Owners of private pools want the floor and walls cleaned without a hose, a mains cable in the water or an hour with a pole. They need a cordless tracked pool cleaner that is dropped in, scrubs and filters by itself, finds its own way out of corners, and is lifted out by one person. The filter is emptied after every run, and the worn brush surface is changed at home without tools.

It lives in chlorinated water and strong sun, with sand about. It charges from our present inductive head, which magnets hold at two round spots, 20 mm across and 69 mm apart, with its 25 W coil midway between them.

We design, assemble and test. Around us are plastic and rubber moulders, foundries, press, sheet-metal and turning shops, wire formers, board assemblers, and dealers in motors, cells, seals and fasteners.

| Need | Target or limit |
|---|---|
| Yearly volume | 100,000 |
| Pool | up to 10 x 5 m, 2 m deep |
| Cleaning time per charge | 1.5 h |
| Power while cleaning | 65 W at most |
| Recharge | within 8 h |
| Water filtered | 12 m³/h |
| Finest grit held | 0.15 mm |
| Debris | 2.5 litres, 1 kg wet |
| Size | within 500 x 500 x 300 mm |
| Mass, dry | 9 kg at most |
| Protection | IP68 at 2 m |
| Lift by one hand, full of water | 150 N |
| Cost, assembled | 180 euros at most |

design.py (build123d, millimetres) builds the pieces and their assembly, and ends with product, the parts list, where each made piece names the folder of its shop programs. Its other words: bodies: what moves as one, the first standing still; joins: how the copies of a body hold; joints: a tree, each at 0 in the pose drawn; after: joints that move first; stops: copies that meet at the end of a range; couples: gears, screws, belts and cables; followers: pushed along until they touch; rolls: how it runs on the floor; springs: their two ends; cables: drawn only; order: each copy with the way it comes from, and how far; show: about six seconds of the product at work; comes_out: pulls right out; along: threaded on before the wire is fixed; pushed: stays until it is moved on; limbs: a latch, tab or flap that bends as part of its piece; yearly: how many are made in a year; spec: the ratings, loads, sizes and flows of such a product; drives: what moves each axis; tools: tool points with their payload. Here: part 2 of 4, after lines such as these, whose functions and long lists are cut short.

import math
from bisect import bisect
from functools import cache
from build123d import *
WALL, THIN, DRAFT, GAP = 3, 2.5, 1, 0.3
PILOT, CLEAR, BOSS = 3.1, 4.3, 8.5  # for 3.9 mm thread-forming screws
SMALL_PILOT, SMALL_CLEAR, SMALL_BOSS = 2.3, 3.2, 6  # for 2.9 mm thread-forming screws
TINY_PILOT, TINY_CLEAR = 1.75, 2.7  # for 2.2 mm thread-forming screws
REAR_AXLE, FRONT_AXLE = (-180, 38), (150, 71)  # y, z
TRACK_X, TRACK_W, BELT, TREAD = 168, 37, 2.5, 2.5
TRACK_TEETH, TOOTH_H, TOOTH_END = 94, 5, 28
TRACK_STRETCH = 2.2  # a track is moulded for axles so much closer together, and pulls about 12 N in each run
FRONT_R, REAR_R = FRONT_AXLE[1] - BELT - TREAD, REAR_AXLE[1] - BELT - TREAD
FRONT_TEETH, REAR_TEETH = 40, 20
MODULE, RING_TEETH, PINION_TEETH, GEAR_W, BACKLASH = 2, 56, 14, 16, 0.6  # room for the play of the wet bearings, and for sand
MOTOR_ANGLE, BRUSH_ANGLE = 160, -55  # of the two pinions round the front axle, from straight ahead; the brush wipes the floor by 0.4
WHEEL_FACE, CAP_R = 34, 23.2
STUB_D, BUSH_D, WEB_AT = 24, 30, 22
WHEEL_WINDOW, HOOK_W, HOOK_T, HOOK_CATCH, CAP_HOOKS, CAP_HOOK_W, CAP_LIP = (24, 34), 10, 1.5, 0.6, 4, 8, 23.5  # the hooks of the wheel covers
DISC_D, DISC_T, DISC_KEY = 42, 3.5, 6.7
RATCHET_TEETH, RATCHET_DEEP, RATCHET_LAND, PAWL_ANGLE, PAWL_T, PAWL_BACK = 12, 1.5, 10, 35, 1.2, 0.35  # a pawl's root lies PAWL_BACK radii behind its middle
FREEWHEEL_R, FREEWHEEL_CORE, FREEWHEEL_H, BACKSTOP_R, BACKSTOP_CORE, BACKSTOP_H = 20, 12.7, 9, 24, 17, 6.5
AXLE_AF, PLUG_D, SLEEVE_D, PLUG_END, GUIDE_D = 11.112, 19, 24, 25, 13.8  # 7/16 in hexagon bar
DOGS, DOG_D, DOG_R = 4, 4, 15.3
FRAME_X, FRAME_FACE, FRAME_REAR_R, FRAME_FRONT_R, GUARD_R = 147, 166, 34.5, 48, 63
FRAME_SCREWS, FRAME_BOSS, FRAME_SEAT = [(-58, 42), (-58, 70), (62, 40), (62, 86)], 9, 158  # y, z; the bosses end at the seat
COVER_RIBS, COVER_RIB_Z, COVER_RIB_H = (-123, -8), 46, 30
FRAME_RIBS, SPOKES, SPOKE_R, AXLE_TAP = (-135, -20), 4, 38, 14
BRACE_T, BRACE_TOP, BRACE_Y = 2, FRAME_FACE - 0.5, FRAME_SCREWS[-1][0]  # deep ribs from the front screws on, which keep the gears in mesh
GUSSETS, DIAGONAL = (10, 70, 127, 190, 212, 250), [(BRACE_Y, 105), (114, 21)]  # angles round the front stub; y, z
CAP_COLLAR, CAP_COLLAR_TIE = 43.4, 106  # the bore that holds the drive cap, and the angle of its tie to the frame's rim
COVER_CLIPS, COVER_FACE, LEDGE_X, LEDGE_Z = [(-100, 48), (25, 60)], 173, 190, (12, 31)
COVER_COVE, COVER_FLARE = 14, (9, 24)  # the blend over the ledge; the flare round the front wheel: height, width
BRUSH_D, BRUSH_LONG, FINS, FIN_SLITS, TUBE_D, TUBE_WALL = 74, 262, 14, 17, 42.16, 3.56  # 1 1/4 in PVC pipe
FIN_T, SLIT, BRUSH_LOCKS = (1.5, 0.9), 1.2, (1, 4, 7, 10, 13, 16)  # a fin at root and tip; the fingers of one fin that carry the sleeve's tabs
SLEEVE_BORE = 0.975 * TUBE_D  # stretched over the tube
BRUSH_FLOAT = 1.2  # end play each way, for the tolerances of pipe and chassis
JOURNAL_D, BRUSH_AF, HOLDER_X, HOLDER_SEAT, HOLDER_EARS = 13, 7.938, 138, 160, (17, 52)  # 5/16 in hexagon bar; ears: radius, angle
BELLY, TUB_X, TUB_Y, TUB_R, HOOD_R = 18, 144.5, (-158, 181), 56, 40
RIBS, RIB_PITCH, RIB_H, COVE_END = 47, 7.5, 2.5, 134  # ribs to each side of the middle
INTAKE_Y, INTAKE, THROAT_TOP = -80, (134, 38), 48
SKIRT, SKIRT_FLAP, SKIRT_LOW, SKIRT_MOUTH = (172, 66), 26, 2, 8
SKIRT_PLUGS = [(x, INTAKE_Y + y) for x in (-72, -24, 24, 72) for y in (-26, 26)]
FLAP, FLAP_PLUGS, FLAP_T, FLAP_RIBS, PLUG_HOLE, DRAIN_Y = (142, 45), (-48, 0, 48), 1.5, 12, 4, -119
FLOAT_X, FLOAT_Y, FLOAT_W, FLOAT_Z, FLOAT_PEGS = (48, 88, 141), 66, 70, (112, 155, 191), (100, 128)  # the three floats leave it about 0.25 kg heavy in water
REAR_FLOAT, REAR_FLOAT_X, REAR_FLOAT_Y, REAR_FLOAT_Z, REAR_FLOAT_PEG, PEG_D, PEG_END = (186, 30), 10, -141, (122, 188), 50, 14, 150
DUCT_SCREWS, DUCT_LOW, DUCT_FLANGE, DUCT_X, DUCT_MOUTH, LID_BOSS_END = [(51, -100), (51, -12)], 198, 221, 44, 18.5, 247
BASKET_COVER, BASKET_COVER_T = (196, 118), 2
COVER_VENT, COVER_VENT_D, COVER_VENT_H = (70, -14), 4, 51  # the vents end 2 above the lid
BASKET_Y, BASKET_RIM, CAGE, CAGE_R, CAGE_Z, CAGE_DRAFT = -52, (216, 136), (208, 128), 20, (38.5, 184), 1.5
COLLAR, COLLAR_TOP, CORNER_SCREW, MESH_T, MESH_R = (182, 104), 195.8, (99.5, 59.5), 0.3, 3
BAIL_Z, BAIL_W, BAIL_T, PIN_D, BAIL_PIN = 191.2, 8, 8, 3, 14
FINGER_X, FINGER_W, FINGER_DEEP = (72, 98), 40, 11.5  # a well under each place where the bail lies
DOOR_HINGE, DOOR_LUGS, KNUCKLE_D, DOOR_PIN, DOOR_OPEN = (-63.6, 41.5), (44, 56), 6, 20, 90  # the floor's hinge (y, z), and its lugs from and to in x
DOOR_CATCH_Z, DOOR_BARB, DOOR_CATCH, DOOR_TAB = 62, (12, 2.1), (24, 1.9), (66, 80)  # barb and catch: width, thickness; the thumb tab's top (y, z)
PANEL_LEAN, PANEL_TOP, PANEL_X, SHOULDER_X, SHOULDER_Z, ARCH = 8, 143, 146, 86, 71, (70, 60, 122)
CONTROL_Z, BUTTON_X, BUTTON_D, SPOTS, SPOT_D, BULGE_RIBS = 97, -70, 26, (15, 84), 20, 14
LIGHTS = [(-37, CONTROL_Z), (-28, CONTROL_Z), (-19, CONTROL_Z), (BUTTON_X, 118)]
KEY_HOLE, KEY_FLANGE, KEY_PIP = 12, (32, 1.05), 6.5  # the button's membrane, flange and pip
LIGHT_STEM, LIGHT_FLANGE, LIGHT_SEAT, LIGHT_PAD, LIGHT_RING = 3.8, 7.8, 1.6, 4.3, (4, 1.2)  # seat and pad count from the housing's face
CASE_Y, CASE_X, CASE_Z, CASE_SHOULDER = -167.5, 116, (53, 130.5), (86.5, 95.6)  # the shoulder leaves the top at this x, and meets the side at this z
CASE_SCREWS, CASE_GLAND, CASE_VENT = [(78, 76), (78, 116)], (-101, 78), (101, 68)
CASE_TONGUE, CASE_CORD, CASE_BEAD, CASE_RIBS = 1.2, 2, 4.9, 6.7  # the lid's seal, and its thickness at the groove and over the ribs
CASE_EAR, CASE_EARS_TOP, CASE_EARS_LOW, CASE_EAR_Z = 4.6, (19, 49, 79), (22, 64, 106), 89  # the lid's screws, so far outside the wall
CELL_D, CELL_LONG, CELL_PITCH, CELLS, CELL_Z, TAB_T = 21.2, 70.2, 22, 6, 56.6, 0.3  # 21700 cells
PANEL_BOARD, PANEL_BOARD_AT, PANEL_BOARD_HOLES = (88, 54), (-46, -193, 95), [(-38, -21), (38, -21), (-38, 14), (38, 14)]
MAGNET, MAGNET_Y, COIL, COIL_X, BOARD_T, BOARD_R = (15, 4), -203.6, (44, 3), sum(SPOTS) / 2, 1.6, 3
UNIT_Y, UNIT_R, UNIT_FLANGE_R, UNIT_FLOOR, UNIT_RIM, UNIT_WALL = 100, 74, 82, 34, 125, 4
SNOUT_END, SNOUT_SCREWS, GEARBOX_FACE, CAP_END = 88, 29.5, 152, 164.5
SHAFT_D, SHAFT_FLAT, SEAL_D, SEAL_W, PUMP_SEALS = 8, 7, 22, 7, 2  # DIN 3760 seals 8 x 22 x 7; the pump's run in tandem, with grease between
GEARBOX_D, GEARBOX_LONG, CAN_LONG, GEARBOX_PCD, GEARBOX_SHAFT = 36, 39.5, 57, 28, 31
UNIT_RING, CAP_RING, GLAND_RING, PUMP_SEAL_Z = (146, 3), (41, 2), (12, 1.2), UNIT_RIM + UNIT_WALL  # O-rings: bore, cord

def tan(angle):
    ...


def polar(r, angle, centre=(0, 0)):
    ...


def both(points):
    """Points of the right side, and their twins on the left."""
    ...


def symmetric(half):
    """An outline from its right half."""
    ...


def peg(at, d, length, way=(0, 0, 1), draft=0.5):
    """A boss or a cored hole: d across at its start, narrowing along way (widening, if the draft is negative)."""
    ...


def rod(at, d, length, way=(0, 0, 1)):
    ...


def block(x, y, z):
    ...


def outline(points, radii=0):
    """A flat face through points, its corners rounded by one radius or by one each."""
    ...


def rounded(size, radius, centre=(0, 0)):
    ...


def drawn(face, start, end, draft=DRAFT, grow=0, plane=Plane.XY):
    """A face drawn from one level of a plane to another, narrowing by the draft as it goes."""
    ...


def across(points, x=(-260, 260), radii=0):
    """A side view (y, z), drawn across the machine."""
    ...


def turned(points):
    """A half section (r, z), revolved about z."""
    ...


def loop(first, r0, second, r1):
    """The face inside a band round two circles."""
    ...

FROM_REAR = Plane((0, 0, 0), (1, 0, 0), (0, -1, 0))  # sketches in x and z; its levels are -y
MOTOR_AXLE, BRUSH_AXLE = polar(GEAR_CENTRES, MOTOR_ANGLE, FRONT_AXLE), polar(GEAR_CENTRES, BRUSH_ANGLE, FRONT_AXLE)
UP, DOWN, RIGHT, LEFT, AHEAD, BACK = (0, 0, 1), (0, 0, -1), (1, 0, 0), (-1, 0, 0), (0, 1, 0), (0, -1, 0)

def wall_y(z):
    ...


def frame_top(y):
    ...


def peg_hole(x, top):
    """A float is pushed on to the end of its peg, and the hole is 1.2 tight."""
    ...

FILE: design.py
def make_basket_cover():
    # Clear; it hangs on the duct's screws and closes the basket, so that water leaves by the mesh alone
    low = DUCT_LOW - BASKET_COVER_T
    with BuildPart() as part:
        add(drawn(rounded(BASKET_COVER, 16, (0, BASKET_Y)), low, DUCT_LOW, 0))
        add([peg((x, y, DUCT_LOW), 13.4, DUCT_FLANGE - DUCT_LOW, draft=DRAFT) for x, y in both(DUCT_SCREWS)])
        # two chimneys let the basket's air out through the lid as the cleaner sinks
        add([peg((x, y, DUCT_LOW), COVER_VENT_D + 5.4, COVER_VENT_H, draft=DRAFT) for x, y in both([COVER_VENT])])
        add([peg((x, y, DUCT_LOW + COVER_VENT_H), COVER_VENT_D, COVER_VENT_H + BASKET_COVER_T, DOWN, -DRAFT) for x, y in both([COVER_VENT])], mode=Mode.SUBTRACT)
        add([peg((x, y, low), 9.4, DUCT_FLANGE - DUCT_LOW, draft=DRAFT) for x, y in both(DUCT_SCREWS)] + [rod((x, y, low), CLEAR, 30) for x, y in both(DUCT_SCREWS)], mode=Mode.SUBTRACT)
    return part.part


def make_float():
    # Closed-cell foam, stepped over the motor unit and pushed on two pegs under the shell's ledge
    (inner, step, outer), (low, middle, top) = FLOAT_X, FLOAT_Z
    with BuildPart() as part:
        add(drawn(rounded((outer - inner, FLOAT_W), 5, ((outer + inner) / 2, 0)), top, middle, 0.6))
        add(drawn(rounded((outer - step, FLOAT_W), 5, ((outer + step) / 2, 0)), top, low, 0.6))
        add([peg_hole(x, top) for x in FLOAT_PEGS], mode=Mode.SUBTRACT)
    return part.part


def make_rear_float():
    # Behind the basket, and set toward the side of the gear motor
    low, top = REAR_FLOAT_Z
    with BuildPart() as part:
        add(drawn(rounded(REAR_FLOAT, 14, (REAR_FLOAT_X, 0)), top, low, 0.6))
        add([peg_hole(way * REAR_FLOAT_PEG, top) for way in (1, -1)], mode=Mode.SUBTRACT)
    return part.part


# ================================================================ rear housing and panel
def panel_y(z, inset=0.0):
    """The panel's face: it leans forward from the round end of the side frames."""
    lean = math.radians(PANEL_LEAN)
    return REAR_AXLE[0] - (FRAME_REAR_R - inset - (z - REAR_AXLE[1]) * math.sin(lean)) / math.cos(lean)


def on_panel(x, z, inset=0.0):
    """A plane on the panel's face, looking out."""
    return Plane((x, panel_y(z, inset), z), RIGHT, (0, -1, tan(PANEL_LEAN)))


@cache
def behind_face(inset):
    """All that lies behind the panel's face: the leaning plane, the wrap under the legs, and the bevels along its top and shoulders."""
    r = FRAME_REAR_R - inset
    with BuildPart() as part:
        with BuildSketch(Plane.YZ):
            with BuildLine():
                arc = ThreePointArc(*[polar(r, a, REAR_AXLE) for a in (180 - PANEL_LEAN, 220, 265)])
                Polyline(arc @ 1, (-60, (arc @ 1).Y - 123 * tan(5)), (-60, 190), (panel_y(190, inset), 190), arc @ 0)
            make_face()
        extrude(amount=200, both=True)
        corner, end = (SHOULDER_X - 8, PANEL_TOP - 12), (SHOULDER_X + 52, SHOULDER_Z + 14)
        for a, b in (((-corner[0], corner[1]), corner), (corner, end), ((-end[0], end[1]), (-corner[0], corner[1]))):
            a, b = (Vector(x, panel_y(z, inset), z) for x, z in (a, b))
            face = on_panel(0, 0).z_dir
            out = face.cross((b - a).normalized())
            split(bisect_by=Plane(a, z_dir=face + out * tan(19)), keep=Keep.BOTTOM)
    return part.solid()


def arch_outline(inset=0.0, low=-20):
    """Panel and housing seen from behind."""
    slope = (ARCH[2] - ARCH[0]) / (ARCH[1] - 4)
    half = [(ARCH[0], ARCH[1]), (ARCH[0] + (ARCH[1] - low) * slope, low), (PANEL_X, low), (PANEL_X, SHOULDER_Z), (SHOULDER_X, PANEL_TOP)]
    radii = [24, 0, 0, 22, 26]
    face = outline(symmetric(half), radii + radii[::-1])
    return Face(face.outer_wire().offset_2d(-inset, Kind.INTERSECTION)) if inset else face


def arch(inset, front=-100):
    return drawn(arch_outline(inset + 0.9, -14), 218, -front, -0.5, plane=FROM_REAR)


def bulge(inset):
    """The ribbed cover of the cross shaft, seen under the panel's arch."""
    side = [(-201 + inset, 70), (-198.5 + inset, BELLY + 3 + inset), (-100, BELLY + inset + 1.2), (-100, 70)]
    return (across(side, radii=[0, 23 - inset, 0, 0]) & drawn(rounded((250, 200), 1), 210, 100, -DRAFT, -inset, FROM_REAR)).solid()


@cache
def housing_body(inset=0.0):
    with BuildPart() as part:
        add(arch(inset, -100 + inset))
        add(bulge(inset))
        add(behind_face(THIN + inset), mode=Mode.INTERSECT)
    return part.solid()


def case_outline(inset=0.0):
    # The sealed battery case inside the housing, seen from behind
    half = [(CASE_X, CASE_Z[0]), (CASE_X, CASE_SHOULDER[1]), (CASE_SHOULDER[0], CASE_Z[1])]
    radii = [9, 14, 14]
    face = outline(symmetric(half), radii + radii[::-1])
    return Face(face.outer_wire().offset_2d(-inset, Kind.INTERSECTION)) if inset else face


def case_ears(out=CASE_EAR):
    """Places round the case's wall, so far outside it, at which its lid is screwed on."""
    half = [*[(x, CASE_Z[1] + out) for x in CASE_EARS_TOP], (CASE_X + out, CASE_EAR_Z), *[(x, CASE_Z[0] - out) for x in CASE_EARS_LOW]]
    return symmetric(half)


def before_housing(shift=0.0):
    """What the chassis takes up, and the open bottom of the legs."""
    plan = rounded((2 * TUB_X, TUB_Y[1] - TUB_Y[0]), TUB_R, (0, sum(TUB_Y) / 2))
    return drawn(plan, -30, 200, -DRAFT, 3.2 + shift).fuse(across([(-186, 2 + shift), (-150, 17 + shift), (-90, 17 + shift), (-90, -30), (-186, -30)]), block((-260, 260), (-124 - shift, 200), (-30, 200)))


def axle_slot(way):
    return across([(-196, 26), (-100, 24), (-100, 52), (-196, 50)], sorted((way * 135, way * 155)), [10, 0, 0, 10])


def panel_board_holes():
    return [(PANEL_BOARD_AT[0] + x, PANEL_BOARD_AT[2] + z) for x, z in PANEL_BOARD_HOLES]


def light_hole(x, z, grow=0.0):
    return drawn(rounded((6.4, 3.2), 1.2, (x, z)), 212, 197, 0, grow, FROM_REAR)


def light_seat(x, z, deeper=0.0):
    return x, panel_y(z, THIN) + LIGHT_SEAT + deeper, z


def light_pocket(x, z):
    """For a light pipe's flange, its O-ring and its stem."""
    return [peg(light_seat(x, z), LIGHT_FLANGE + 0.2, 4, BACK, -DRAFT), rod(light_seat(x, z), LIGHT_RING[0] + 2.4 * LIGHT_RING[1], 0.76 * LIGHT_RING[1], AHEAD), rod(light_seat(x, z), LIGHT_STEM + 0.15, LIGHT_PAD, AHEAD)]


def make_rear_housing():
    """An arch over the ribbed cover of the cross shaft; its upper part is the sealed battery case."""
    behind_wall = behind_face(THIN + 1)
    with BuildPart() as part:
        add(housing_body())
        side = [(-203.3, 64), (-200.8, BELLY + 0.8), (-150, BELLY - 0.2), (-150, 30), (-190, 30), (-195, 64)]
        rib = across(side, radii=[0, 25, 0, 0, 0, 0])
        add([rib & drawn(rounded((1.6, 200), 0, (k * RIB_PITCH, 0)), 204, 149, -0.6, plane=FROM_REAR) for k in range(-BULGE_RIBS, BULGE_RIBS + 1)])
        add(housing_body(THIN), mode=Mode.SUBTRACT)
        # the battery case and the bosses of its board
        tongue = -CASE_Y - CASE_TONGUE
        wall = drawn(case_outline(0.1), tongue, 212, -0.5, plane=FROM_REAR) - drawn(case_outline(THIN - 0.1), tongue, 212, 0.5, plane=FROM_REAR)
        bosses = [drawn(loop(foot, 1.2, ear, SMALL_BOSS / 2 - 0.2), -CASE_Y, 212, -0.5, plane=FROM_REAR) for foot, ear in zip(case_ears(-0.8), case_ears())]
        add(wall.fuse(*bosses) & housing_body(1))
        add([peg((x, CASE_Y, z), SMALL_PILOT + 0.15, 24, BACK) for x, z in case_ears()], mode=Mode.SUBTRACT)
        add([peg((x, PANEL_BOARD_AT[1] - BOARD_T, z), SMALL_BOSS - 1, 12, BACK, -0.5) & behind_wall for x, z in panel_board_holes()])
        add([peg((x, PANEL_BOARD_AT[1] - BOARD_T, z), TINY_PILOT + 0.05, PANEL_BOARD_AT[1] - BOARD_T - panel_y(z, THIN + 1.2), BACK) for x, z in panel_board_holes()], mode=Mode.SUBTRACT)
        # the two spots, which stand through the panel and hold the magnets
        add([peg((x, panel_y(CONTROL_Z, THIN) + 3, CONTROL_Z), SPOT_D, 9, BACK, 1) & behind_face(0.5) for x in SPOTS])
        add([peg((x, MAGNET_Y + 5.6, CONTROL_Z), MAGNET[0] + 0.3, 5.6, BACK) for x in SPOTS], mode=Mode.SUBTRACT)
        # seats for button and light pipes, which the panel clamps and the water presses home
        key, (r, deep) = on_panel(BUTTON_X, CONTROL_Z, THIN), (KEY_FLANGE[0] / 2, KEY_FLANGE[1])
        add([key * peg((0, 0, -1), 2 * r + 5, THIN + deep - 1, DOWN, 20), *[peg(light_seat(x, z, LIGHT_PAD - LIGHT_SEAT), LIGHT_FLANGE + 3.4, 3.4, BACK, -10) & behind_wall for x, z in LIGHTS]])
        add([key * peg((0, 0, -deep), 2 * r + 0.3, deep + 1, UP, -12), peg((BUTTON_X, -197, CONTROL_Z - 0.5), KEY_HOLE, 12, BACK, 0)], mode=Mode.SUBTRACT)
        add([hole for x, z in LIGHTS for hole in light_pocket(x, z)], mode=Mode.SUBTRACT)
        add([before_housing(), axle_slot(1), axle_slot(-1)], mode=Mode.SUBTRACT)
    return part.part


def make_rear_panel():
    """The arched face, with openings for button, lights and the two spots of the charger."""
    with BuildPart() as part:
        add(behind_face(0))
        add(behind_face(THIN), mode=Mode.SUBTRACT)
        add(drawn(arch_outline(0, -14), 188, 218, 0.5, plane=FROM_REAR), mode=Mode.INTERSECT)
        with BuildSketch(on_panel(0, CONTROL_Z)):  # a recess round the row of three lights
            with Locations((LIGHTS[1][0], 0)):
                SlotOverall(31, 9)
        extrude(amount=-1, taper=35, mode=Mode.SUBTRACT)
        seat = turned([(0, 1), (BUTTON_D / 2 + 5.5, 1), (BUTTON_D / 2 + 0.5, -1), (BUTTON_D / 2 + 0.2, -THIN - 1), (0, -THIN - 1)])
        add(on_panel(BUTTON_X, CONTROL_Z) * seat, mode=Mode.SUBTRACT)
        add([light_hole(x, z) for x, z in LIGHTS] + [rod((x, -200, CONTROL_Z), SPOT_D + 0.3, 12, BACK) for x in SPOTS], mode=Mode.SUBTRACT)
    return part.part


def make_button():
    """A soft cap on the panel's plane; the panel clamps its flange and bead on the housing, and its pip stands 0.25 off the switch."""
    # Only the small membrane gives: 3 m of water press on the switch with 1 N, and it takes 2.6 N
    r, flange, seat, hole = BUTTON_D / 2, KEY_FLANGE[0] / 2, -THIN - KEY_FLANGE[1], KEY_HOLE / 2
    bead = [(flange - 0.3, seat), (flange - 0.8, seat - 0.3), (r + 0.9, seat - 0.3), (r + 0.4, seat)]
    with BuildPart() as part:
        add(turned([(0, 0.3), (r - 1, 0.1), (r - 0.1, -0.6), (r, -THIN), (flange, -THIN), *bead, (hole + 0.3, seat), (hole, -1.3), (2.3, -1.3), (1.6, -KEY_PIP), (0, -KEY_PIP)]))
    return part.part


def make_light_pipe():
    # z runs outward from its seat. Its flange lies on an O-ring, and slopes to bear on the back of the panel
    with BuildPart() as part:
        add(rod((0, 0, 0), LIGHT_FLANGE, 2 * LIGHT_SEAT))
        split(bisect_by=Plane((0, 0, LIGHT_SEAT), z_dir=(0, tan(PANEL_LEAN), 1)), keep=Keep.BOTTOM)
        add([drawn(rounded((6.3, 3.1), 1.15), 0.5, LIGHT_SEAT + 1.5, 0.5), peg((0, 0, 0), LIGHT_STEM, LIGHT_PAD - LIGHT_SEAT, DOWN)])
    return part.part


def cell_x(k):
    return (k - (CELLS - 1) / 2) * CELL_PITCH


CELL_Y = CASE_Y - 0.6 - CELL_D / 2


def gland_hole(at, way):
    """For an M12 gland, with the seat of its O-ring."""
    return [rod(at, 12.2, UNIT_WALL, way), rod(at, 15, 0.76 * GLAND_RING[1], way)]


def case_band(outer, inner, start, end, draft):
    """A band round the case between two insets, from one height over the lid's inner face to another."""
    levels = (-CASE_Y - start, -CASE_Y - end)
    return drawn(case_outline(outer), *levels, draft, plane=FROM_REAR) - drawn(case_outline(inner), *levels, -draft, plane=FROM_REAR)


def make_case_lid():
    # Screwed on the battery case, whose wall presses the seal in its groove; it carries the cells, and its bosses take the screws from the chassis
    middle, high = sum(CASE_Z) / 2, CASE_Z[1] - CASE_Z[0]
    with BuildPart() as part:
        with BuildSketch(FROM_REAR.offset(-CASE_Y)):
            add([case_outline(-1.8), *[loop(foot, 4.5, ear, 3.2) for foot, ear in zip(case_ears(-2), case_ears())]])
            with Locations(*case_ears()):
                Circle(SMALL_CLEAR / 2, mode=Mode.SUBTRACT)
        extrude(amount=-WALL)
        add([case_band(-1.7, THIN + 1.7, WALL, CASE_BEAD, 3), case_band(0.3, THIN - 0.3, CASE_BEAD, CASE_RIBS, 2)])
        add(case_band(-0.25, THIN + 0.25, 0, CASE_TONGUE + 0.76 * CASE_CORD, 1), mode=Mode.SUBTRACT)
        # ribs against the water's pressure: outside over each cell, inside between the cells
        field = drawn(case_outline(THIN / 2), -CASE_Y - WALL, -CASE_Y - CASE_RIBS, 0, plane=FROM_REAR)
        add([drawn(rounded((1.8, high), 0, (cell_x(k), middle)), -CASE_Y - WALL, -CASE_Y - CASE_RIBS, plane=FROM_REAR) & field for k in (-1.55, *range(CELLS), CELLS + 0.55)])
        add([drawn(rounded((1.8, CELL_LONG - 1), 0, (cell_x(k - 0.5), middle)), -CASE_Y, -CASE_Y + 7, plane=FROM_REAR) for k in range(CELLS + 1)])
        for x, z in both(CASE_SCREWS):
            add(peg((x, CASE_Y + 1, z), BOSS, wall_y(z + BOSS / 2) - CASE_Y - 1, AHEAD))
            add(peg((x, CASE_Y + 1, z), BOSS, 7, BACK))
            add(peg((x, wall_y(z), z), PILOT + 0.1, 12.5, BACK), mode=Mode.SUBTRACT)
        for z in (CELL_Z + 14, CELL_Z + CELL_LONG - 14):  # saddles
            saddle = drawn(rounded((CELLS * CELL_PITCH, 1.8), 0, (0, z)), -CASE_Y, -CASE_Y + 6, plane=FROM_REAR)
            add(saddle.cut(*[rod((cell_x(k), CELL_Y, 0), CELL_D + 0.1, 200) for k in range(CELLS)]).solids())
        add([hole for x, z in (CASE_GLAND, CASE_VENT) for hole in gland_hole((x, CASE_Y + WALL, z), BACK)], mode=Mode.SUBTRACT)
    return part.part


CASE_SEAL_Y = CASE_Y + CASE_TONGUE + 0.38 * CASE_CORD


def make_case_seal():
    # A round cord of 50 Shore A, moulded to the shape of its groove and squeezed by a quarter
    path = FROM_REAR.offset(-CASE_SEAL_Y) * case_outline(THIN / 2).outer_wire()
    with BuildPart() as part:
        with BuildSketch(Plane(path @ 0, AHEAD, path % 0)):
            Circle(CASE_CORD / 2)
        sweep(path=path)
    return part.part


# ================================================================ running gear; round pieces have z along their axle, outward
def frame_body(inset):
    """A side frame: a tapered dish, flaring to a guard beside the front wheel."""
    (y, z), i = FRONT_AXLE, inset
    dish = drawn(loop(REAR_AXLE, FRAME_REAR_R - i, FRONT_AXLE, FRAME_FRONT_R - i), FRAME_FACE + i, FRAME_X + i, plane=Plane.YZ)
    guard = turned([(0, FRAME_X + i + 1), (FRAME_FRONT_R - 0.2 - 0.4 * i, FRAME_X + i + 1), (GUARD_R - 0.2 - i, FRAME_FACE - 6 + 0.5 * i), (GUARD_R - i, FRAME_FACE + i), (0, FRAME_FACE + i)])
    return dish.fuse(Plane.YZ.location * Location((y, z, 0)) * guard)


def holder_screws():
    return [polar(HOLDER_EARS[0], BRUSH_ANGLE + 180 + way * HOLDER_EARS[1], BRUSH_AXLE) for way in (-1, 1)]


CATCH_X = FRAME_X + THIN + 4


def barb_window(y, z):
    return drawn(rounded((7.6, 2.6), 0, (y, z - 0.2)), FRAME_X - 1, CATCH_X, plane=Plane.YZ)


def brace(start, end):
    """A deep rib of a side frame between two places (y, z); it ends at the rim, or at the line of the front screws."""
    long, along = math.dist(start, end), Plane((0, *start), Vector(0, *end) - Vector(0, *start), RIGHT)
    rib = drawn(rounded((long, BRACE_T), 0, (long / 2, 0)), FRAME_X + 1, BRACE_TOP, 0.6, plane=along) & frame_body(1)
    return rib if end[0] >= BRACE_Y else rib - block((0, 200), (-200, BRACE_Y), (0, 200))


def side_frame(driven):
    """The right side frame; driven: with the opening for the motor."""
    x, at = FRAME_X + THIN, lambda p, x: (x, *p)
    with BuildPart() as part:
        add(frame_body(0))
        add(frame_body(THIN), mode=Mode.SUBTRACT)
        add(peg(at(REAR_AXLE, x - 1), SLEEVE_D + 2 * THIN + 0.4, FRAME_FACE - x + 0.5, RIGHT))
        add(peg(at(FRONT_AXLE, x - 1), STUB_D + 4, FRAME_FACE - x + 1, RIGHT))
        add(peg(at(FRONT_AXLE, FRAME_FACE), STUB_D, TRACK_X + WEB_AT + WALL + GAP - FRAME_FACE, RIGHT))
        add([peg(at(p, x - 1), FRAME_BOSS + 5, BRACE_TOP - x + 1, RIGHT) for p in FRAME_SCREWS])
        add([brace((BRACE_Y, 0), (BRACE_Y, 200)), brace(*DIAGONAL), *[brace(FRONT_AXLE, polar(2 * FRONT_R, a, FRONT_AXLE)) for a in GUSSETS]])
        if driven:
            add([peg(at(MOTOR_AXLE, x - 1), CAP_COLLAR + 2 * BRACE_T, BRACE_TOP - x + 1, RIGHT), brace(MOTOR_AXLE, FRONT_AXLE), brace(MOTOR_AXLE, polar(CAP_COLLAR, CAP_COLLAR_TIE, MOTOR_AXLE))])
        for y in FRAME_RIBS:
            rib = drawn(rounded((1.8, 200), 0, (y, 60)), x - 0.5, x + 10, plane=Plane.YZ)
            add(rib & frame_body(1))
        for y in COVER_RIBS:  # shelves over and under the cover's ribs
            add([drawn(rounded((8, 1.8), 0, (y, COVER_RIB_Z + way * (COVER_RIB_H / 2 + 1.1))), x - 1, x + 10, plane=Plane.YZ) for way in (1, -1)])
        for y, z in COVER_CLIPS:  # barbs for the cover's clips
            add(drawn(rounded((14, 2), 0, (y, z - 2.1)), x - 1, x + 10, plane=Plane.YZ))
            add(drawn(outline([(CATCH_X, z - 2), (CATCH_X + 4.5, z - 2), (CATCH_X + 4.5, z - 1.3), (CATCH_X + 0.8, z + 0.4), (CATCH_X, z + 0.4)]), -y - 3.4, -y + 3.4, 0, plane=FROM_REAR))
            add(barb_window(y, z), mode=Mode.SUBTRACT)
        end = TRACK_X + WEB_AT + WALL + GAP
        add(peg(at(FRONT_AXLE, FRAME_X - 1), STUB_D - 5, end - THIN - FRAME_X + 1, RIGHT), mode=Mode.SUBTRACT)
        add(peg(at(FRONT_AXLE, end - 1), BOSS, 13, LEFT))
        add([peg(at(FRONT_AXLE, end), PILOT + 0.15, 15, LEFT), peg(at(REAR_AXLE, FRAME_X - 1), SLEEVE_D - 0.15, 22, RIGHT, -0.5)], mode=Mode.SUBTRACT)
        add([rod(at(polar(DISC_KEY, a, FRONT_AXLE), end), 3.2, THIN + 0.5, LEFT) for a in (0, 180)], mode=Mode.SUBTRACT)  # for the disc's keys
        add(drawn(rounded((3.2, 8), 0, polar(SLEEVE_D / 2, 90, REAR_AXLE)), FRAME_FACE - 3.5, FRAME_FACE, -DRAFT, plane=Plane.YZ), mode=Mode.SUBTRACT)  # for the sleeve's lug
        add([hole for p in FRAME_SCREWS for hole in (peg(at(p, FRAME_X), FRAME_BOSS + 0.7, FRAME_SEAT - FRAME_X, RIGHT), rod(at(p, FRAME_SEAT), CLEAR, THIN, RIGHT))], mode=Mode.SUBTRACT)
        add([peg(at(p, FRAME_SEAT + THIN), FRAME_BOSS, FRAME_FACE - FRAME_SEAT, RIGHT, -DRAFT) for p in FRAME_SCREWS], mode=Mode.SUBTRACT)  # for the screws' heads
        add([peg(at(p, HOLDER_SEAT), BOSS, HOLDER_SEAT - x + 1, LEFT, -0.5) for p in holder_screws()])
        add([peg(at(p, HOLDER_SEAT), PILOT + 0.1, HOLDER_SEAT - x + 1, LEFT) for p in holder_screws()], mode=Mode.SUBTRACT)
        add(peg(at(BRUSH_AXLE, FRAME_X - 1), JOURNAL_D + 5.5, 15, RIGHT, -DRAFT), mode=Mode.SUBTRACT)
        add(drawn(rounded((4.4, 6), 0.5, (FRONT_AXLE[0], FRONT_AXLE[1] + STUB_D / 2 + 3.1)), FRAME_FACE - 3.5, FRAME_FACE + 1, -DRAFT, plane=Plane.YZ), mode=Mode.SUBTRACT)  # for the bushing's lug
        if driven:
            add(peg(at(MOTOR_AXLE, FRAME_X), CAP_COLLAR, FRAME_FACE - FRAME_X, RIGHT, 0.6), mode=Mode.SUBTRACT)
    return part.part


def make_right_frame():
    return side_frame(True)


def make_left_frame():
    with BuildPart() as part:
        add(side_frame(False))
        mirror(about=Plane.YZ, mode=Mode.REPLACE)
    return part.part


def cover_body(inset):
    """A side cover fills the track's loop between the wheels, and sweeps out to a ledge over the lower run and a flare round the front wheel."""
    i = inset
    with BuildSketch() as side:
        add(outline([(REAR_AXLE[0], LEDGE_Z[0] + i), (FRONT_AXLE[0], LEDGE_Z[0] + i), (FRONT_AXLE[0], frame_top(FRONT_AXLE[0]) - 1 - i), (REAR_AXLE[0], frame_top(REAR_AXLE[0]) - 9.5 - i)]))
        for centre, r in ((REAR_AXLE, REAR_R + 3), (FRONT_AXLE, FRONT_R + 3)):
            with Locations(centre):
                Circle(r + i, mode=Mode.SUBTRACT)
    plan = max(side.faces(), key=lambda f: f.area)
    section = [(150, 0), (LEDGE_X - i, 0), (LEDGE_X - i, LEDGE_Z[0] + 4.5 - 0.5 * i), (COVER_FACE + 3 - i, LEDGE_Z[1] - 0.5 * i), (COVER_FACE - i, 62), (COVER_FACE - i, 140), (150, 140)]
    (high, wide), r = COVER_FLARE, FRONT_R + 3
    flare = turned([(0, 150), (r + wide + 14, 150), (r + wide + 14, COVER_FACE - 7 - i), (r + wide - 0.4 * i, COVER_FACE - 0.5 - i), (r + 4 - 0.4 * i, COVER_FACE + high - i), (0, COVER_FACE + high - i)])
    face = drawn(outline(section, [0, 0, 0, COVER_COVE + i, 80, 0, 0]), 200, -200, 0, plane=FROM_REAR).fuse(Plane.YZ.location * Location((*FRONT_AXLE, 0)) * flare)
    return (drawn(plan, FRAME_FACE + GAP - i, LEDGE_X + 1, plane=Plane.YZ) & face).solid()


def cover_clip(y, z):
    return drawn(rounded((14, 2.1), 0, (y, z)), COVER_FACE - 0.5, FRAME_X + THIN + 0.5, 0.6, plane=Plane.YZ)


def clip_eye(y, z):
    return drawn(rounded((5.4, 7.6), 0, (CATCH_X + 2.6, y)), z + 3, z - 3, 0)


def make_right_cover():
    with BuildPart() as part:
        add(cover_body(0))
        add(cover_body(THIN), mode=Mode.SUBTRACT)
        add([cover_clip(y, z) - clip_eye(y, z) for y, z in COVER_CLIPS])
        for y in COVER_RIBS:  # ribs that bear on the frame
            add(drawn(rounded((1.4, COVER_RIB_H), 0, (y, COVER_RIB_Z)), FRAME_X + THIN, COVER_FACE + 3, -0.5, plane=Plane.YZ) & cover_body(1).fuse(block((140, 170), (-200, 200), (0, 200))))
    return part.part


def make_left_cover():
    with BuildPart() as part:
        add(make_right_cover())
        mirror(about=Plane.YZ, mode=Mode.REPLACE)
    return part.part


CENTRES = math.dist(REAR_AXLE, FRONT_AXLE)
TRACK_TILT = math.degrees(math.asin((FRONT_R - REAR_R) / CENTRES))  # of the line of centres, and of each run against it
TRACK_LEAN = math.degrees(math.asin((FRONT_R - REAR_R) / (CENTRES - TRACK_STRETCH)))  # the same, as moulded
TRACK_RUN = (FRONT_R - REAR_R) / tan(TRACK_LEAN)

TRACK_LONG = 2 * TRACK_RUN + math.radians(180 + 2 * TRACK_LEAN) * FRONT_R + math.radians(180 - 2 * TRACK_LEAN) * REAR_R


def on_track(s):
    """The place s along the track's inside from its rear tip, with x pointing outward; the rear axle is the origin, the front one lies on +x."""
    s = (s + TRACK_LONG / 2) % TRACK_LONG - TRACK_LONG / 2
    rear = math.radians(90 - TRACK_LEAN) * REAR_R
    run = min(max(abs(s) - rear, 0), TRACK_RUN)
    angle = 180 - math.degrees(min(abs(s), rear) / REAR_R + max(abs(s) - rear - TRACK_RUN, 0) / FRONT_R)
    x, y = polar(REAR_R + (FRONT_R - REAR_R) * run / TRACK_RUN, angle, (TRACK_STRETCH / 2 + (CENTRES - TRACK_STRETCH) * run / TRACK_RUN, 0))
    way = math.copysign(1, s)
    return Location((x, way * y, 0), (0, 0, way * angle))


def track_loop(grow):
    return loop((TRACK_STRETCH / 2, 0), REAR_R + grow, (CENTRES - TRACK_STRETCH / 2, 0), FRONT_R + grow)


def make_track():
    """An endless belt of 90 Shore A, stretched over its wheels: a tread rib outside for every second tooth inside."""
    pitch, edge = TRACK_LONG / TRACK_TEETH, TRACK_W - 4
    with BuildPart() as part:
        add(drawn(track_loop(BELT), 0, TRACK_W, 0))
        add(drawn(track_loop(BELT + 1), edge - 1.5, TRACK_W, 10))  # the bead along the outer edge
        add(drawn(track_loop(0), 0, TRACK_W, 0), mode=Mode.SUBTRACT)
        with BuildPart(mode=Mode.PRIVATE) as rib:
            with BuildSketch():
                Polygon((1, -3), (BELT, -3), (BELT + TREAD, -1.4), (BELT + TREAD, 1.4), (BELT, 3), (1, 3), align=None)
            extrude(amount=TRACK_W - 0.6)
            split(bisect_by=Plane((BELT + TREAD, 0, edge), z_dir=(4, 0, 2)), keep=Keep.BOTTOM)
        tooth = drawn(outline([(1, -2.5), (1, 2.5), (0, 2.3), (-TOOTH_H, 1.1), (-TOOTH_H, -1.1), (0, -2.3)]), 2, TOOTH_END, 0)
        add([on_track(2 * k * pitch) * rib.solid() for k in range(TRACK_TEETH // 2)] + [on_track(k * pitch) * tooth for k in range(TRACK_TEETH)])
    return part.part


def involute_wheel(teeth, root, tip, thick):
    """Involute teeth of the module and 20 degrees, thick on the pitch circle, the first on +x."""
    pitch = MODULE * teeth / 2
    base = pitch * math.cos(math.radians(20))
    involute = lambda r: math.tan(a := math.acos(min(base / r, 1))) - a
    half = lambda r: math.degrees(thick / 2 / pitch + involute(pitch) - involute(r))
    start, edges = max(root, base), []
    for k in range(teeth):
        a, b = 360 * k / teeth, 360 * (k + 1) / teeth
        rise, fall = ([polar(r, a + way * half(r)) for r in (start, (start + tip) / 2, tip)] for way in (-1, 1))
        edges += [Edge.make_three_point_arc(*rise), Edge.make_line(rise[-1], fall[-1]), Edge.make_three_point_arc(*fall[::-1])]
        gap = [fall[0], *[polar(root, c) for c in (a + half(start), b - half(start)) if root < start], polar(start, b - half(start))]
        edges += Wire.make_polygon(gap, close=False).edges()
    return Wire(edges)


def gear(teeth, root, tip, thick, start, end):
    """The teeth with half a degree of draft, thinning toward end."""
    less = abs(end - start) * tan(0.6)
    return Solid.make_loft([involute_wheel(teeth, root, tip, thick).moved(Location((0, 0, start))), involute_wheel(teeth, root - less, tip - less, thick - 2.9 * less).moved(Location((0, 0, end)))], ruled=True)


def wheel_teeth(radius, count, start, end):
    """The thin ribs that stand between the track's teeth."""
    tooth = drawn(outline([(radius - TOOTH_H - 1.2, -1.8), (radius - 0.1, -1.5), (radius - 0.1, 1.5), (radius - TOOTH_H - 1.2, 1.8)]), end, start, 0.5)
    return [tooth.rotate(Axis.Z, 360 * (k + 0.5) / count) for k in range(count)]


RING_R = MODULE * RING_TEETH / 2
FLANGE_AT, HOOK_R = TOOTH_END + 1, SPOKE_R + WHEEL_WINDOW[0] / 2


def ratchet(root, start, high, first):
    """A ring with saw teeth inside, which pawls push anticlockwise; the middle of one land lies at the angle first."""
    teeth = outline([polar(r, first + 360 * k / RATCHET_TEETH + a * RATCHET_LAND / 2) for k in range(RATCHET_TEETH) for r, a in ((root, -1), (root, 1), (root - RATCHET_DEEP, 1))])
    return peg((0, 0, start), 2 * root + 3.4, high) - drawn(teeth, start, start + high, -0.5)


def pawls(root, core, start, high):
    """A collar with two sprung pawls for a ratchet of that root radius; the first pawl's tip lies at PAWL_ANGLE."""
    (x, y), back = polar(root - 0.05, PAWL_ANGLE), -PAWL_BACK * root
    foot = [(math.sqrt((core - 1.2) ** 2 - v * v), v) for v in (back, back - 2.6)]
    pawl = drawn(outline([foot[1], (x - 2.2, back - 2.6), (x, back), (x, y), (x - PAWL_T, y - PAWL_T * tan(PAWL_ANGLE)), (x - PAWL_T, back), foot[0]], [0, 0, 0, 0.2, 0, 0.6, 0]), start, start + high, 0.5, 0.04)
    return [peg((0, 0, start), 2 * core, high) - peg((0, 0, start), 2 * (core - THIN), high, draft=-0.5), pawl, pawl.rotate(Axis.Z, 180)]


def make_front_wheel():
    # The web, hub and ring gear, and the ratchet of the left wheel's backstop
    rim, inner, hub, web = FRONT_R - TOOTH_H - 0.2, RING_R + 2.3, BUSH_D / 2 + 0.2, WEB_AT + WALL
    with BuildPart() as part:
        add(turned([(hub + 0.25, 1), (hub + 2.8, 1), (hub + 3.1, WEB_AT), (RING_R - 2, WEB_AT), (RING_R - 1.7, 2), (rim - 0.3, 2), (rim, FLANGE_AT), (FRONT_R - 0.1, FLANGE_AT), (FRONT_R - 0.2, WHEEL_FACE - 0.5),
                    (FRONT_R - 2.3, WHEEL_FACE - 0.5), (FRONT_R - 2.4, FLANGE_AT + 2.2), (inner - 0.2, FLANGE_AT + 2.2), (inner - 0.4, web), (hub, web)]))
        add(gear(RING_TEETH, RING_R - 1.4, RING_R + 1.25 * MODULE, math.pi * MODULE / 2 + BACKLASH - 0.1, 1.9, WEB_AT), mode=Mode.SUBTRACT)
        add(peg((0, 0, 1), 2 * hub + 5.6, WEB_AT, draft=-0.8) - peg((0, 0, 1), 2 * hub + 0.5, WEB_AT + 1, draft=0.6))
        add(wheel_teeth(FRONT_R, FRONT_TEETH, 2, FLANGE_AT))
        with BuildSketch(Plane.XY.offset(WEB_AT)):  # windows between the spokes
            with PolarLocations(SPOKE_R, SPOKES, 180 / SPOKES):
                RectangleRounded(*WHEEL_WINDOW, 10)
        extrude(amount=WALL, mode=Mode.SUBTRACT)
        add([drawn(rounded((28, 1.8), 0, (SPOKE_R + 1, 0)), web - 0.5, web + 3).rotate(Axis.Z, 360 * k / SPOKES) for k in range(SPOKES)])
        add(ratchet(BACKSTOP_R, web, BACKSTOP_H + GAP, PAWL_ANGLE + TRACK_TILT))
    return part.part


def make_front_cover():
    """It lies in the wheel's rim, and is prised off at its slot."""
    inner, face, seat, neck, tip = RING_R + 2.3, WHEEL_FACE + 1.5, FLANGE_AT + 2.2, HOOK_R - 0.2, HOOK_R + HOOK_CATCH
    with BuildPart() as part:
        add(turned([(0, face), (inner - 2.5, face - 0.4), (inner - 0.6, face - 1.8), (FRONT_R - 2.7, WHEEL_FACE - 0.9), (FRONT_R - 2.6, seat), (inner - 2.6, seat), (inner - 3, face - 2.7), (0, face - 2.3)]))
        # a hook through each window of the wheel
        section = outline([(neck - HOOK_T - 0.1, face - 2), (tip + 0.1, face - 2), (tip, seat), (neck, seat), (neck, WEB_AT + 0.1), (tip, WEB_AT - 0.35), (tip - 1.2, WEB_AT - 2.7), (neck - HOOK_T + 0.1, WEB_AT - 2.7)])
        hook = (drawn(section, -HOOK_W, HOOK_W, 0, plane=FROM_REAR) & drawn(rounded((20, HOOK_W), 0, (HOOK_R, 0)), face, WEB_AT - 3)).solid()
        add([hook.rotate(Axis.Z, 360 * k / SPOKES) for k in range(SPOKES)])
        add(block((-2, 2), (-1, 1), (FLANGE_AT, 40)).rotate(Axis.Z, -180 / SPOKES), mode=Mode.SUBTRACT)
    return part.part


def make_bushing():
    # Keyed to the frame's stub by its lug
    low, top = FRAME_FACE - TRACK_X, WEB_AT + WALL + 0.2
    with BuildPart() as part:
        add(turned([(STUB_D / 2 + 0.18, low), (BUSH_D / 2 + 4, low), (BUSH_D / 2 + 4, 0.85), (BUSH_D / 2 + 0.2, 0.85), (BUSH_D / 2 - 0.05, top - 0.6), (BUSH_D / 2 - 0.6, top), (STUB_D / 2 - 0.15, top)]))
        add(block((-2, 2), (STUB_D / 2 + 0.4, STUB_D / 2 + 3.4), (low - 3, low)))
    return part.part


def keyed_disc(d):
    return [rod((0, 0, 0), d, DISC_T) - rod((0, 0, 0), CLEAR, DISC_T), *[rod((*polar(DISC_KEY, a), 0), 3, THIN, DOWN) for a in (0, 180)]]


def make_retaining_disc():
    # Keyed to the stub, it keeps the right front wheel on its bushing
    with BuildPart() as part:
        add(keyed_disc(DISC_D))
    return part.part


def make_backstop():
    # Keyed to the left stub, it keeps that wheel on; its pawls let the track run ahead, and hold it with up to 45 N astern
    with BuildPart() as part:
        add(keyed_disc(2 * BACKSTOP_CORE - THIN))
        add(pawls(BACKSTOP_R, BACKSTOP_CORE, 0, BACKSTOP_H))
    return part.part


SHAFT_END, JOURNAL_END = GEARBOX_FACE + GEARBOX_SHAFT - 0.5, FRAME_X - GAP


def pinion_on(hub, bore):
    pitch, top = MODULE * PINION_TEETH / 2, GEAR_W + 1
    with BuildPart() as part:
        add(gear(PINION_TEETH, pitch - 2.4, pitch + 0.9 * MODULE, math.pi * MODULE / 2 - 0.1, 1, top))  # it thins outward, as the ring gear's gaps do
        add(turned([(pitch, top), (pitch + 3, top - 3), (pitch + 3, top)]), mode=Mode.SUBTRACT)  # lead-in for the ring gear
        add(hub)
        add(peg((0, 0, 1), 19, GEAR_W - THIN, draft=1) - peg((0, 0, 1), 13.6, GEAR_W, draft=-1), mode=Mode.SUBTRACT)
        add(bore, mode=Mode.SUBTRACT)
        Hole(CLEAR / 2)
    return part.part


def make_pinion():
    # Its D-bore takes the gear motor's shaft, and a screw holds it on
    return pinion_on(rod((0, 0, 1), 13.6, 3, DOWN), d_shaft(-2, SHAFT_END - TRACK_X, 0.05, 0.3))


def make_brush_pinion():
    # It sits on the brush's hexagon axle, and its long hub runs in the holder
    start = JOURNAL_END - TRACK_X
    return pinion_on(peg((0, 0, start), JOURNAL_D, 1 - start, draft=-0.5), hexagon(BRUSH_AF, SHAFT_END - TRACK_X, start))


def hexagon(across_flats, start, end):
    """A socket for hexagon bar, widening from start."""
    with BuildSketch() as socket:
        RegularPolygon(across_flats / 2 + 0.05, 6, major_radius=False)
    return drawn(socket.face(), start, end, -0.5)


def d_shaft(start, end, grow=0.0, draft=0.0):
    """An 8 mm shaft with its flat on +x."""
    with BuildSketch() as section:
        Circle(SHAFT_D / 2)
        with Locations((SHAFT_FLAT, 0)):
            Rectangle(SHAFT_D, SHAFT_D, mode=Mode.SUBTRACT)
    return drawn(section.face(), end, start, -draft * 5 / 3, grow)


def dogs():
    return [polar(DOG_R, 360 * k / DOGS) for k in range(DOGS)]


def make_rear_wheel():
    # It sits on an axle plug: the right one by the holes in its web, the left one by its ratchet, which those holes flush
    rim, hub, web, cap = REAR_R - TOOTH_H - 0.2, PLUG_D / 2 + 0.2, PLUG_END - 6.3, CAP_R
    with BuildPart() as part:
        add(turned([(hub + 0.2, -0.7), (hub + 2.6, -0.7), (hub + 2.8, web - THIN), (rim - 2.8, web - THIN), (rim - 2.6, 2), (rim - 0.3, 2), (rim, FLANGE_AT), (REAR_R - 0.1, FLANGE_AT), (REAR_R - 0.2, FLANGE_AT + 2.2),
                    (cap + 2.6, FLANGE_AT + 3.6), (cap + 1.3, FLANGE_AT + 3.6), (cap + 1.2, CAP_LIP + 2), (cap + 0.45, CAP_LIP), (cap + 1.15, CAP_LIP - 0.8), (cap + 1.1, web), (hub, web)]))
        add(wheel_teeth(REAR_R, REAR_TEETH, 2, FLANGE_AT))
        add(ratchet(FREEWHEEL_R, web, FREEWHEEL_H + GAP, PAWL_ANGLE))
        add([rod((*p, web), DOG_D + 0.2, THIN, DOWN) for p in dogs()], mode=Mode.SUBTRACT)
    return part.part


CAP_UNDER = WHEEL_FACE - 2.7


def cap_hook_lanes(end):
    lane = drawn(rounded((10, CAP_HOOK_W), 0, (CAP_R, 0)), CAP_UNDER, end)
    return [lane.rotate(Axis.Z, 360 * (k + 0.5) / CAP_HOOKS) for k in range(CAP_HOOKS)]


def make_rear_cap():
    """It snaps into the wheel, over the axle screw."""
    cap, face, web = CAP_R, WHEEL_FACE - 0.6, PLUG_END - 6.3
    with BuildPart() as part:
        add(turned([(0, face), (7.5, face), (8, face - 0.6), (8.8, face - 0.6), (9.3, face), (cap - 0.6, face - 0.3), (cap + 0.1, face - 1), (cap + 0.15, CAP_UNDER), (0, CAP_UNDER)]))
        # hooks that pass the wheel's lip and stand on its web
        skirt = turned([(cap - 1.2, CAP_UNDER), (cap + 0.15, CAP_UNDER), (cap + 0.35, CAP_LIP - 0.05), (cap + 1.05, CAP_LIP - 0.85), (cap + 0.3, web), (cap - 0.4, web), (cap - 0.85, CAP_LIP - 0.85)])
        add([skirt & lane for lane in cap_hook_lanes(web - 1)])
    return part.part


PLUG_WEB, GUIDE_AT = PLUG_END - 6, FRAME_X - TRACK_X + 1.3


def axle_plug(flange_d, features):
    # A journal on the end of the hexagon shaft, with a funnel that finds the shaft
    start, r = GUIDE_AT + 1.5, PLUG_D / 2
    with BuildPart() as part:
        add(turned([(0, start + 7.9), (7.9, start), (r - 0.9, start), (r - 0.33, start + 0.6), (r, PLUG_WEB), (flange_d / 2, PLUG_WEB), (flange_d / 2 - 0.05, PLUG_WEB + WALL), (0, PLUG_WEB + WALL)]))
        add(features)
        add(hexagon(AXLE_AF, PLUG_WEB, start - 1), mode=Mode.SUBTRACT)
        Hole(CLEAR / 2)
    return part.part


def make_drive_plug():
    # Its dogs key the right rear wheel to the cross shaft
    return axle_plug(2 * DOG_R + DOG_D + 1.4, [rod((*p, PLUG_WEB), DOG_D, THIN + GAP, DOWN) for p in dogs()])


def make_lag_plug():
    # A freewheel: its pawls drive the left rear wheel ahead, and let it lag without end astern. Each turn of the motor astern swings the cleaner 16 degrees to the right
    return axle_plug(2 * FREEWHEEL_CORE - THIN, pawls(FREEWHEEL_R, FREEWHEEL_CORE, PLUG_WEB, FREEWHEEL_H))


def make_axle_sleeve():
    # The plain bearing of an axle plug: its lug keys it to the frame, and the wheel keeps it in. Its lip holds the shaft on centre until the plug is on
    start, end = FRAME_X - TRACK_X, FRAME_FACE - TRACK_X - 0.5
    with BuildPart() as part:
        add(turned([(PLUG_D / 2 - 0.15, start), (SLEEVE_D / 2 - 0.6, start), (SLEEVE_D / 2 - 0.13, start + 0.8), (SLEEVE_D / 2 + 0.025, end), (SLEEVE_D / 2 + 3, end), (SLEEVE_D / 2 + 3, end + 1.5), (PLUG_D / 2 + 0.6, end + 1.5), (PLUG_D / 2 + 0.03, end + 0.9),
                    (PLUG_D / 2 - 0.15, GUIDE_AT + 1.2), (GUIDE_D / 2, GUIDE_AT + 0.3), (GUIDE_D / 2, GUIDE_AT - 0.3)]))
        add(block((SLEEVE_D / 2 - 1, SLEEVE_D / 2 + 2.3), (-1.45, 1.45), (end - 2.7, end)))
    return part.part


AXLE_HALF = TRACK_X + PLUG_WEB


def tapped_bar(across_flats, left, right):
    """Hexagon bar along x, tapped M4 at both ends."""
    with BuildPart() as part:
        with BuildSketch(Plane.YZ.offset(left)):
            RegularPolygon(across_flats / 2, 6, major_radius=False)
        extrude(amount=right - left)
        for end, way in ((left, RIGHT), (right, LEFT)):
            add(Plane((end, 0, 0), z_dir=way) * turned([(0, 0), (2.5, 0), (2, 0.5), (2, AXLE_TAP), (1.65, AXLE_TAP), (1.65, AXLE_TAP + 3), (0, AXLE_TAP + 4)]), mode=Mode.SUBTRACT)
    return part.part


def make_cross_shaft():
    # It takes the drive from the right track to the left
    return tapped_bar(AXLE_AF, -AXLE_HALF, AXLE_HALF)


# ================================================================ brush
def make_brush_axle():
    # It takes the drive from the pinion to both plugs
    return tapped_bar(BRUSH_AF, -JOURNAL_END, SHAFT_END)


def sleeve_edge(grow):
    """One edge of the sleeve with its T-shaped tabs, seen along the first fin."""
    step, radial = BRUSH_LONG / (FIN_SLITS + 1), (TUBE_D / 2 - 4, BRUSH_D)
    parts = [((-5.7, -5.7 + grow), 0, BRUSH_LONG)] * (grow > 0)
    for z in ((k + 0.5) * step - BRUSH_LONG / 2 for k in BRUSH_LOCKS):
        parts += [((-5.7, 4), z, (step - SLIT) / 2), ((2.8 - grow, 6.4 + grow), z, step / 2 + 3.4)]
    return [block(radial, y, (z - half - grow, z + half + grow)) for y, z, half in parts]


def make_brush_sleeve():
    """Rows of slit fins. It is wrapped round the tube and locked by tabs, so that it is changed without tools."""
    core, step, (root, tip) = TUBE_D / 2 + 2, BRUSH_LONG / (FIN_SLITS + 1), FIN_T
    slits = [(k + 1) * step - BRUSH_LONG / 2 for k in range(FIN_SLITS)]
    with BuildPart() as part:
        Cylinder(core, BRUSH_LONG)
        fin = drawn(outline([(core - 0.5, -root / 2), (BRUSH_D / 2, -tip / 2), (BRUSH_D / 2, tip / 2), (core - 0.5, root / 2)]), -BRUSH_LONG / 2, BRUSH_LONG / 2, 0)
        fin = fin.cut(*[block((core + 3, BRUSH_D), (-2, 2), (z - SLIT / 2, z + SLIT / 2)) for z in slits]).solid()
        add([fin.rotate(Axis.Z, 360 * k / FINS) for k in range(FINS)])
        Hole(SLEEVE_BORE / 2)
        edge, *tabs = sleeve_edge(SLIT)
        add(edge.fuse(*tabs).cut(*sleeve_edge(0)).rotate(Axis.Z, 360 * (FINS // 4) / FINS), mode=Mode.SUBTRACT)
    return part.part


def make_brush_tube():
    # The core of the brush
    with BuildPart() as part:
        Cylinder(TUBE_D / 2, BRUSH_LONG)
        Hole(TUBE_D / 2 - TUBE_WALL)
    return part.part


def make_brush_plug():
    # Cemented into the tube, whose end is z = 0. Spigot, journal
    bore, end, face, r = TUBE_D / 2 - TUBE_WALL, JOURNAL_END - BRUSH_LONG / 2, HOLDER_X - BRUSH_FLOAT - BRUSH_LONG / 2, JOURNAL_D / 2
    with BuildPart() as part:
        add(turned([(bore - 2.4, -18), (bore - 0.7, -18), (bore - 0.25, -17), (bore - 0.08, 0), (TUBE_D / 2 + 3, 0), (TUBE_D / 2 + 2.9, 2), (TUBE_D / 2 + 1, 3), (bore + 0.3, 3), (bore - 1, face), (r + 0.05, face),
                    (r - 0.03, end - 0.6), (r - 0.6, end), (0, end), (0, -4), (r - 0.1, -10), (r + 0.6, -10), (r + 0.8, face - WALL), (bore - 2.7, face - WALL)]))
        add([hexagon(BRUSH_AF, 0, end), hexagon(BRUSH_AF, 0, -10), *[rod((*polar(12, a), face - WALL), 4, WALL) for a in (0, 180)]], mode=Mode.SUBTRACT)
    return part.part


def make_brush_holder():
    """A plain bearing, put in from outside; z = 0 is its seat on the frame's bosses, and +x points at the front axle."""
    ears, waist = [polar(HOLDER_EARS[0], way * HOLDER_EARS[1]) for way in (-1, 1)], FRAME_X - HOLDER_SEAT
    with BuildPart() as part:
        with BuildSketch():
            Circle(JOURNAL_D / 2 + 4)
            add([loop((0, 0), 6, p, 5) for p in ears])
        extrude(amount=THIN)
        add([peg((0, 0, 0), JOURNAL_D + 5.55, HOLDER_SEAT - HOLDER_X, DOWN), peg((0, 0, THIN), JOURNAL_D + 5.3, FRAME_FACE - HOLDER_SEAT - THIN)])
        add([*[peg((0, 0, waist), JOURNAL_D + 0.28, 20, way, -0.6) for way in (UP, DOWN)], *[rod((*p, 0), CLEAR, THIN) for p in ears]], mode=Mode.SUBTRACT)
    return part.part


# ================================================================ belly
def barbed_plug(x, y, through):
    """A soft plug that is pulled through a wall; it stands on z = 0."""
    r = PLUG_HOLE / 2
    return turned([(0, -0.5), (r - 0.05, -0.5), (r - 0.05, through + 0.05), (r + 0.6, through + 0.05), (r + 0.6, through + 0.6), (r - 0.8, through + 3), (0, through + 3)]).moved(Location((x, y, 0)))


def make_skirt():
    # A slit rubber wall round the intake, whose suction holds the cleaner on walls
    low = SKIRT_LOW - BELLY
    with BuildPart() as part:
        add(drawn(rounded(SKIRT, 2), 0, low, 0.5))
        add(drawn(rounded(SKIRT, 2), -1.8, low, -0.5, -1.8), mode=Mode.SUBTRACT)
        add(drawn(rounded((INTAKE[0] + 2, INTAKE[1] + 2), 6), 0, -2, 0), mode=Mode.SUBTRACT)
        add(block((-99, 99), (SKIRT[1] / 2 - 4, 50), (low, SKIRT_MOUTH - BELLY)), mode=Mode.SUBTRACT)
        slits = [block((k * SKIRT_FLAP - 0.7, k * SKIRT_FLAP + 0.7), (-50, 50), (low, -4)) for k in range(-3, 4)] + [block((-99, 99), (y - 0.7, y + 0.7), (low, -4)) for y in (-SKIRT_FLAP / 2, SKIRT_FLAP / 2)]
        add(slits, mode=Mode.SUBTRACT)
        add([barbed_plug(x, y - INTAKE_Y, WALL) for x, y in SKIRT_PLUGS])
    return part.part


def make_flap():
    # A one-way flap, hung by three plugs along x: one on the basket's inlet, one under the drain grid
    with BuildPart() as part:
        add(drawn(rounded(FLAP, 4, (0, 5 - FLAP[1] / 2)), 0, -FLAP_T, 0))
        add([barbed_plug(x, 0, WALL) for x in FLAP_PLUGS])
        add([drawn(rounded((1.4, FLAP[1] - 14), 0, (k * FLAP_RIBS, 1 - FLAP[1] / 2)), -FLAP_T, -FLAP_T - THIN, 2) for k in range(-5, 6)])  # so that it isn't pushed through its seat
    return part.part


# ================================================================ filter basket; x and y count from its middle
def cage_body(inset=0.0, top=CAGE_Z[1], low=CAGE_Z[0]):
    return drawn(rounded(CAGE, CAGE_R), top, low, CAGE_DRAFT, (top - CAGE_Z[1]) * tan(CAGE_DRAFT) - inset)


def cage_half(k, z):
    return CAGE[k] / 2 - (CAGE_Z[1] - z) * tan(CAGE_DRAFT)


def cage_side(turn):
    """A plane that looks out through one of the four walls."""
    return Plane((0, 0, 0), polar(1, turn + 90), polar(1, turn))


def cage_windows(turn):
    k = turn // 90 % 2
    wide, low, top = CAGE[1 - k] / 2 - CAGE_R - 4, CAGE_Z[0] + 14, CAGE_Z[1] - 10
    middle = (low + top) / 2
    panes = [outline([(s * 2.5, a), (s * wide, a), (s * wide, b), (s * 2.5, b)], 3) for s in (1, -1) for a, b in ((low, middle - 2), (middle + 2, top))]
    if turn == 90:  # diagonal ribs in the wall that carries the floor's catch
        corners = [((2.5, a + way), (wide - 1.5, b), (2.5, b)) for a, b, way in ((middle - 2, low, -1), (middle + 2, top, 1))] + [((4, a), (wide, a), (wide, b - way)) for a, b, way in ((middle - 2, low, -1), (middle + 2, top, 1))]
        panes = [outline([(s * x, z) for x, z in pane], 1.5) for s in (1, -1) for pane in corners]
    return [drawn(pane, cage_half(k, low) - 4, CAGE[k] / 2 + 1, -DRAFT, plane=cage_side(turn)) for pane in panes]


def door_lug(way):
    """A lug of the floor's hinge, with a tooth that stops the open floor."""
    (y, z), r, x = DOOR_HINGE, KNUCKLE_D / 2, sorted(way * x for x in DOOR_LUGS)
    stop = z - (-y - cage_half(1, CAGE_Z[0]) - 2.3)
    side = [(y + 4.5, z - r), (y + 4.5, z + r + 0.2), (y, z + r), (y - 4.4, z + 0.6), (y - 4.4, stop), (y, stop), (y, z - r)]
    return across(side, x).fuse(rod((x[0], y, z), KNUCKLE_D, x[1] - x[0], RIGHT))


def door_pin_hole(way, d):
    return rod((way * DOOR_LUGS[0], *DOOR_HINGE), d, DOOR_PIN + 1, (way, 0, 0))


def door_notches(way):
    """Where the floor's rim makes room for a lug, and for the pin on its way in."""
    (y, z), r = DOOR_HINGE, KNUCKLE_D / 2
    return [block(sorted(way * x for x in (DOOR_LUGS[0] - GAP, DOOR_LUGS[1] + GAP)), (y - r, y + r + 1.5), (CAGE_Z[0] - 0.2, z + r)),
            block(sorted(way * x for x in (DOOR_LUGS[0] + DOOR_PIN, CAGE[0] / 2)), (y - r, y + PIN_D / 2 + GAP), (z - PIN_D / 2 - GAP, z + r))]


def barb_pad():
    y = cage_half(1, DOOR_CATCH_Z)
    return drawn(rounded((DOOR_BARB[0] + 8, 24), 2, (0, DOOR_CATCH_Z - 4)), y - 5, y + 1, plane=cage_side(90)) & cage_body()


def make_basket_cage():
    """Four walls with windows, which the mesh closes."""
    y, z, (wide, proud) = cage_half(1, DOOR_CATCH_Z), DOOR_CATCH_Z, DOOR_BARB
    with BuildPart() as part:
        add(cage_body())
        add([peg((x, y, CAGE_Z[1]), SMALL_BOSS, 11, DOWN) for x, y in corner_screws()])
        add([pane for turn in range(0, 360, 90) for pane in cage_windows(turn)], mode=Mode.SUBTRACT)
        # the floor's hinge, and a pad with the barb for its catch
        add([door_lug(way) for way in (1, -1)])
        add(barb_pad())
        add(across([(y - 1, z - 6), (y - 0.2, z - 6), (y + proud, z - 1), (y + proud, z), (y - 1, z)], (-wide / 2, wide / 2)))
        add([cage_body(THIN), *[door_pin_hole(way, PIN_D - 0.04) for way in (1, -1)]], mode=Mode.SUBTRACT)
        add([peg((x, y, CAGE_Z[1]), SMALL_PILOT + 0.1, 9, DOWN) for x, y in corner_screws()], mode=Mode.SUBTRACT)
    return part.part


def corner_screws():
    return both([CORNER_SCREW, (CORNER_SCREW[0], -CORNER_SCREW[1])])


def mesh_size(k):
    return CAGE[1 - k] - 2 * CAGE_R - 1, CAGE_Z[1] - CAGE_Z[0] - 14


def mesh_panel(k):
    # Polyester mesh with 100 micron openings; its threads are left out
    with BuildPart() as part:
        with BuildSketch():
            RectangleRounded(*mesh_size(k), MESH_R)
        extrude(amount=MESH_T)
    return part.part


def make_end_mesh():
    return mesh_panel(0)


def make_side_mesh():
    return mesh_panel(1)


def bail_hole(side):
    return rod((0, side * (COLLAR[1] / 2 + 1), BAIL_Z), PIN_D - 0.04, 8, (0, -side, 0))


def finger_plan(way):
    return rounded((FINGER_X[1] - FINGER_X[0], FINGER_W), 6, (way * sum(FINGER_X) / 2, 0))
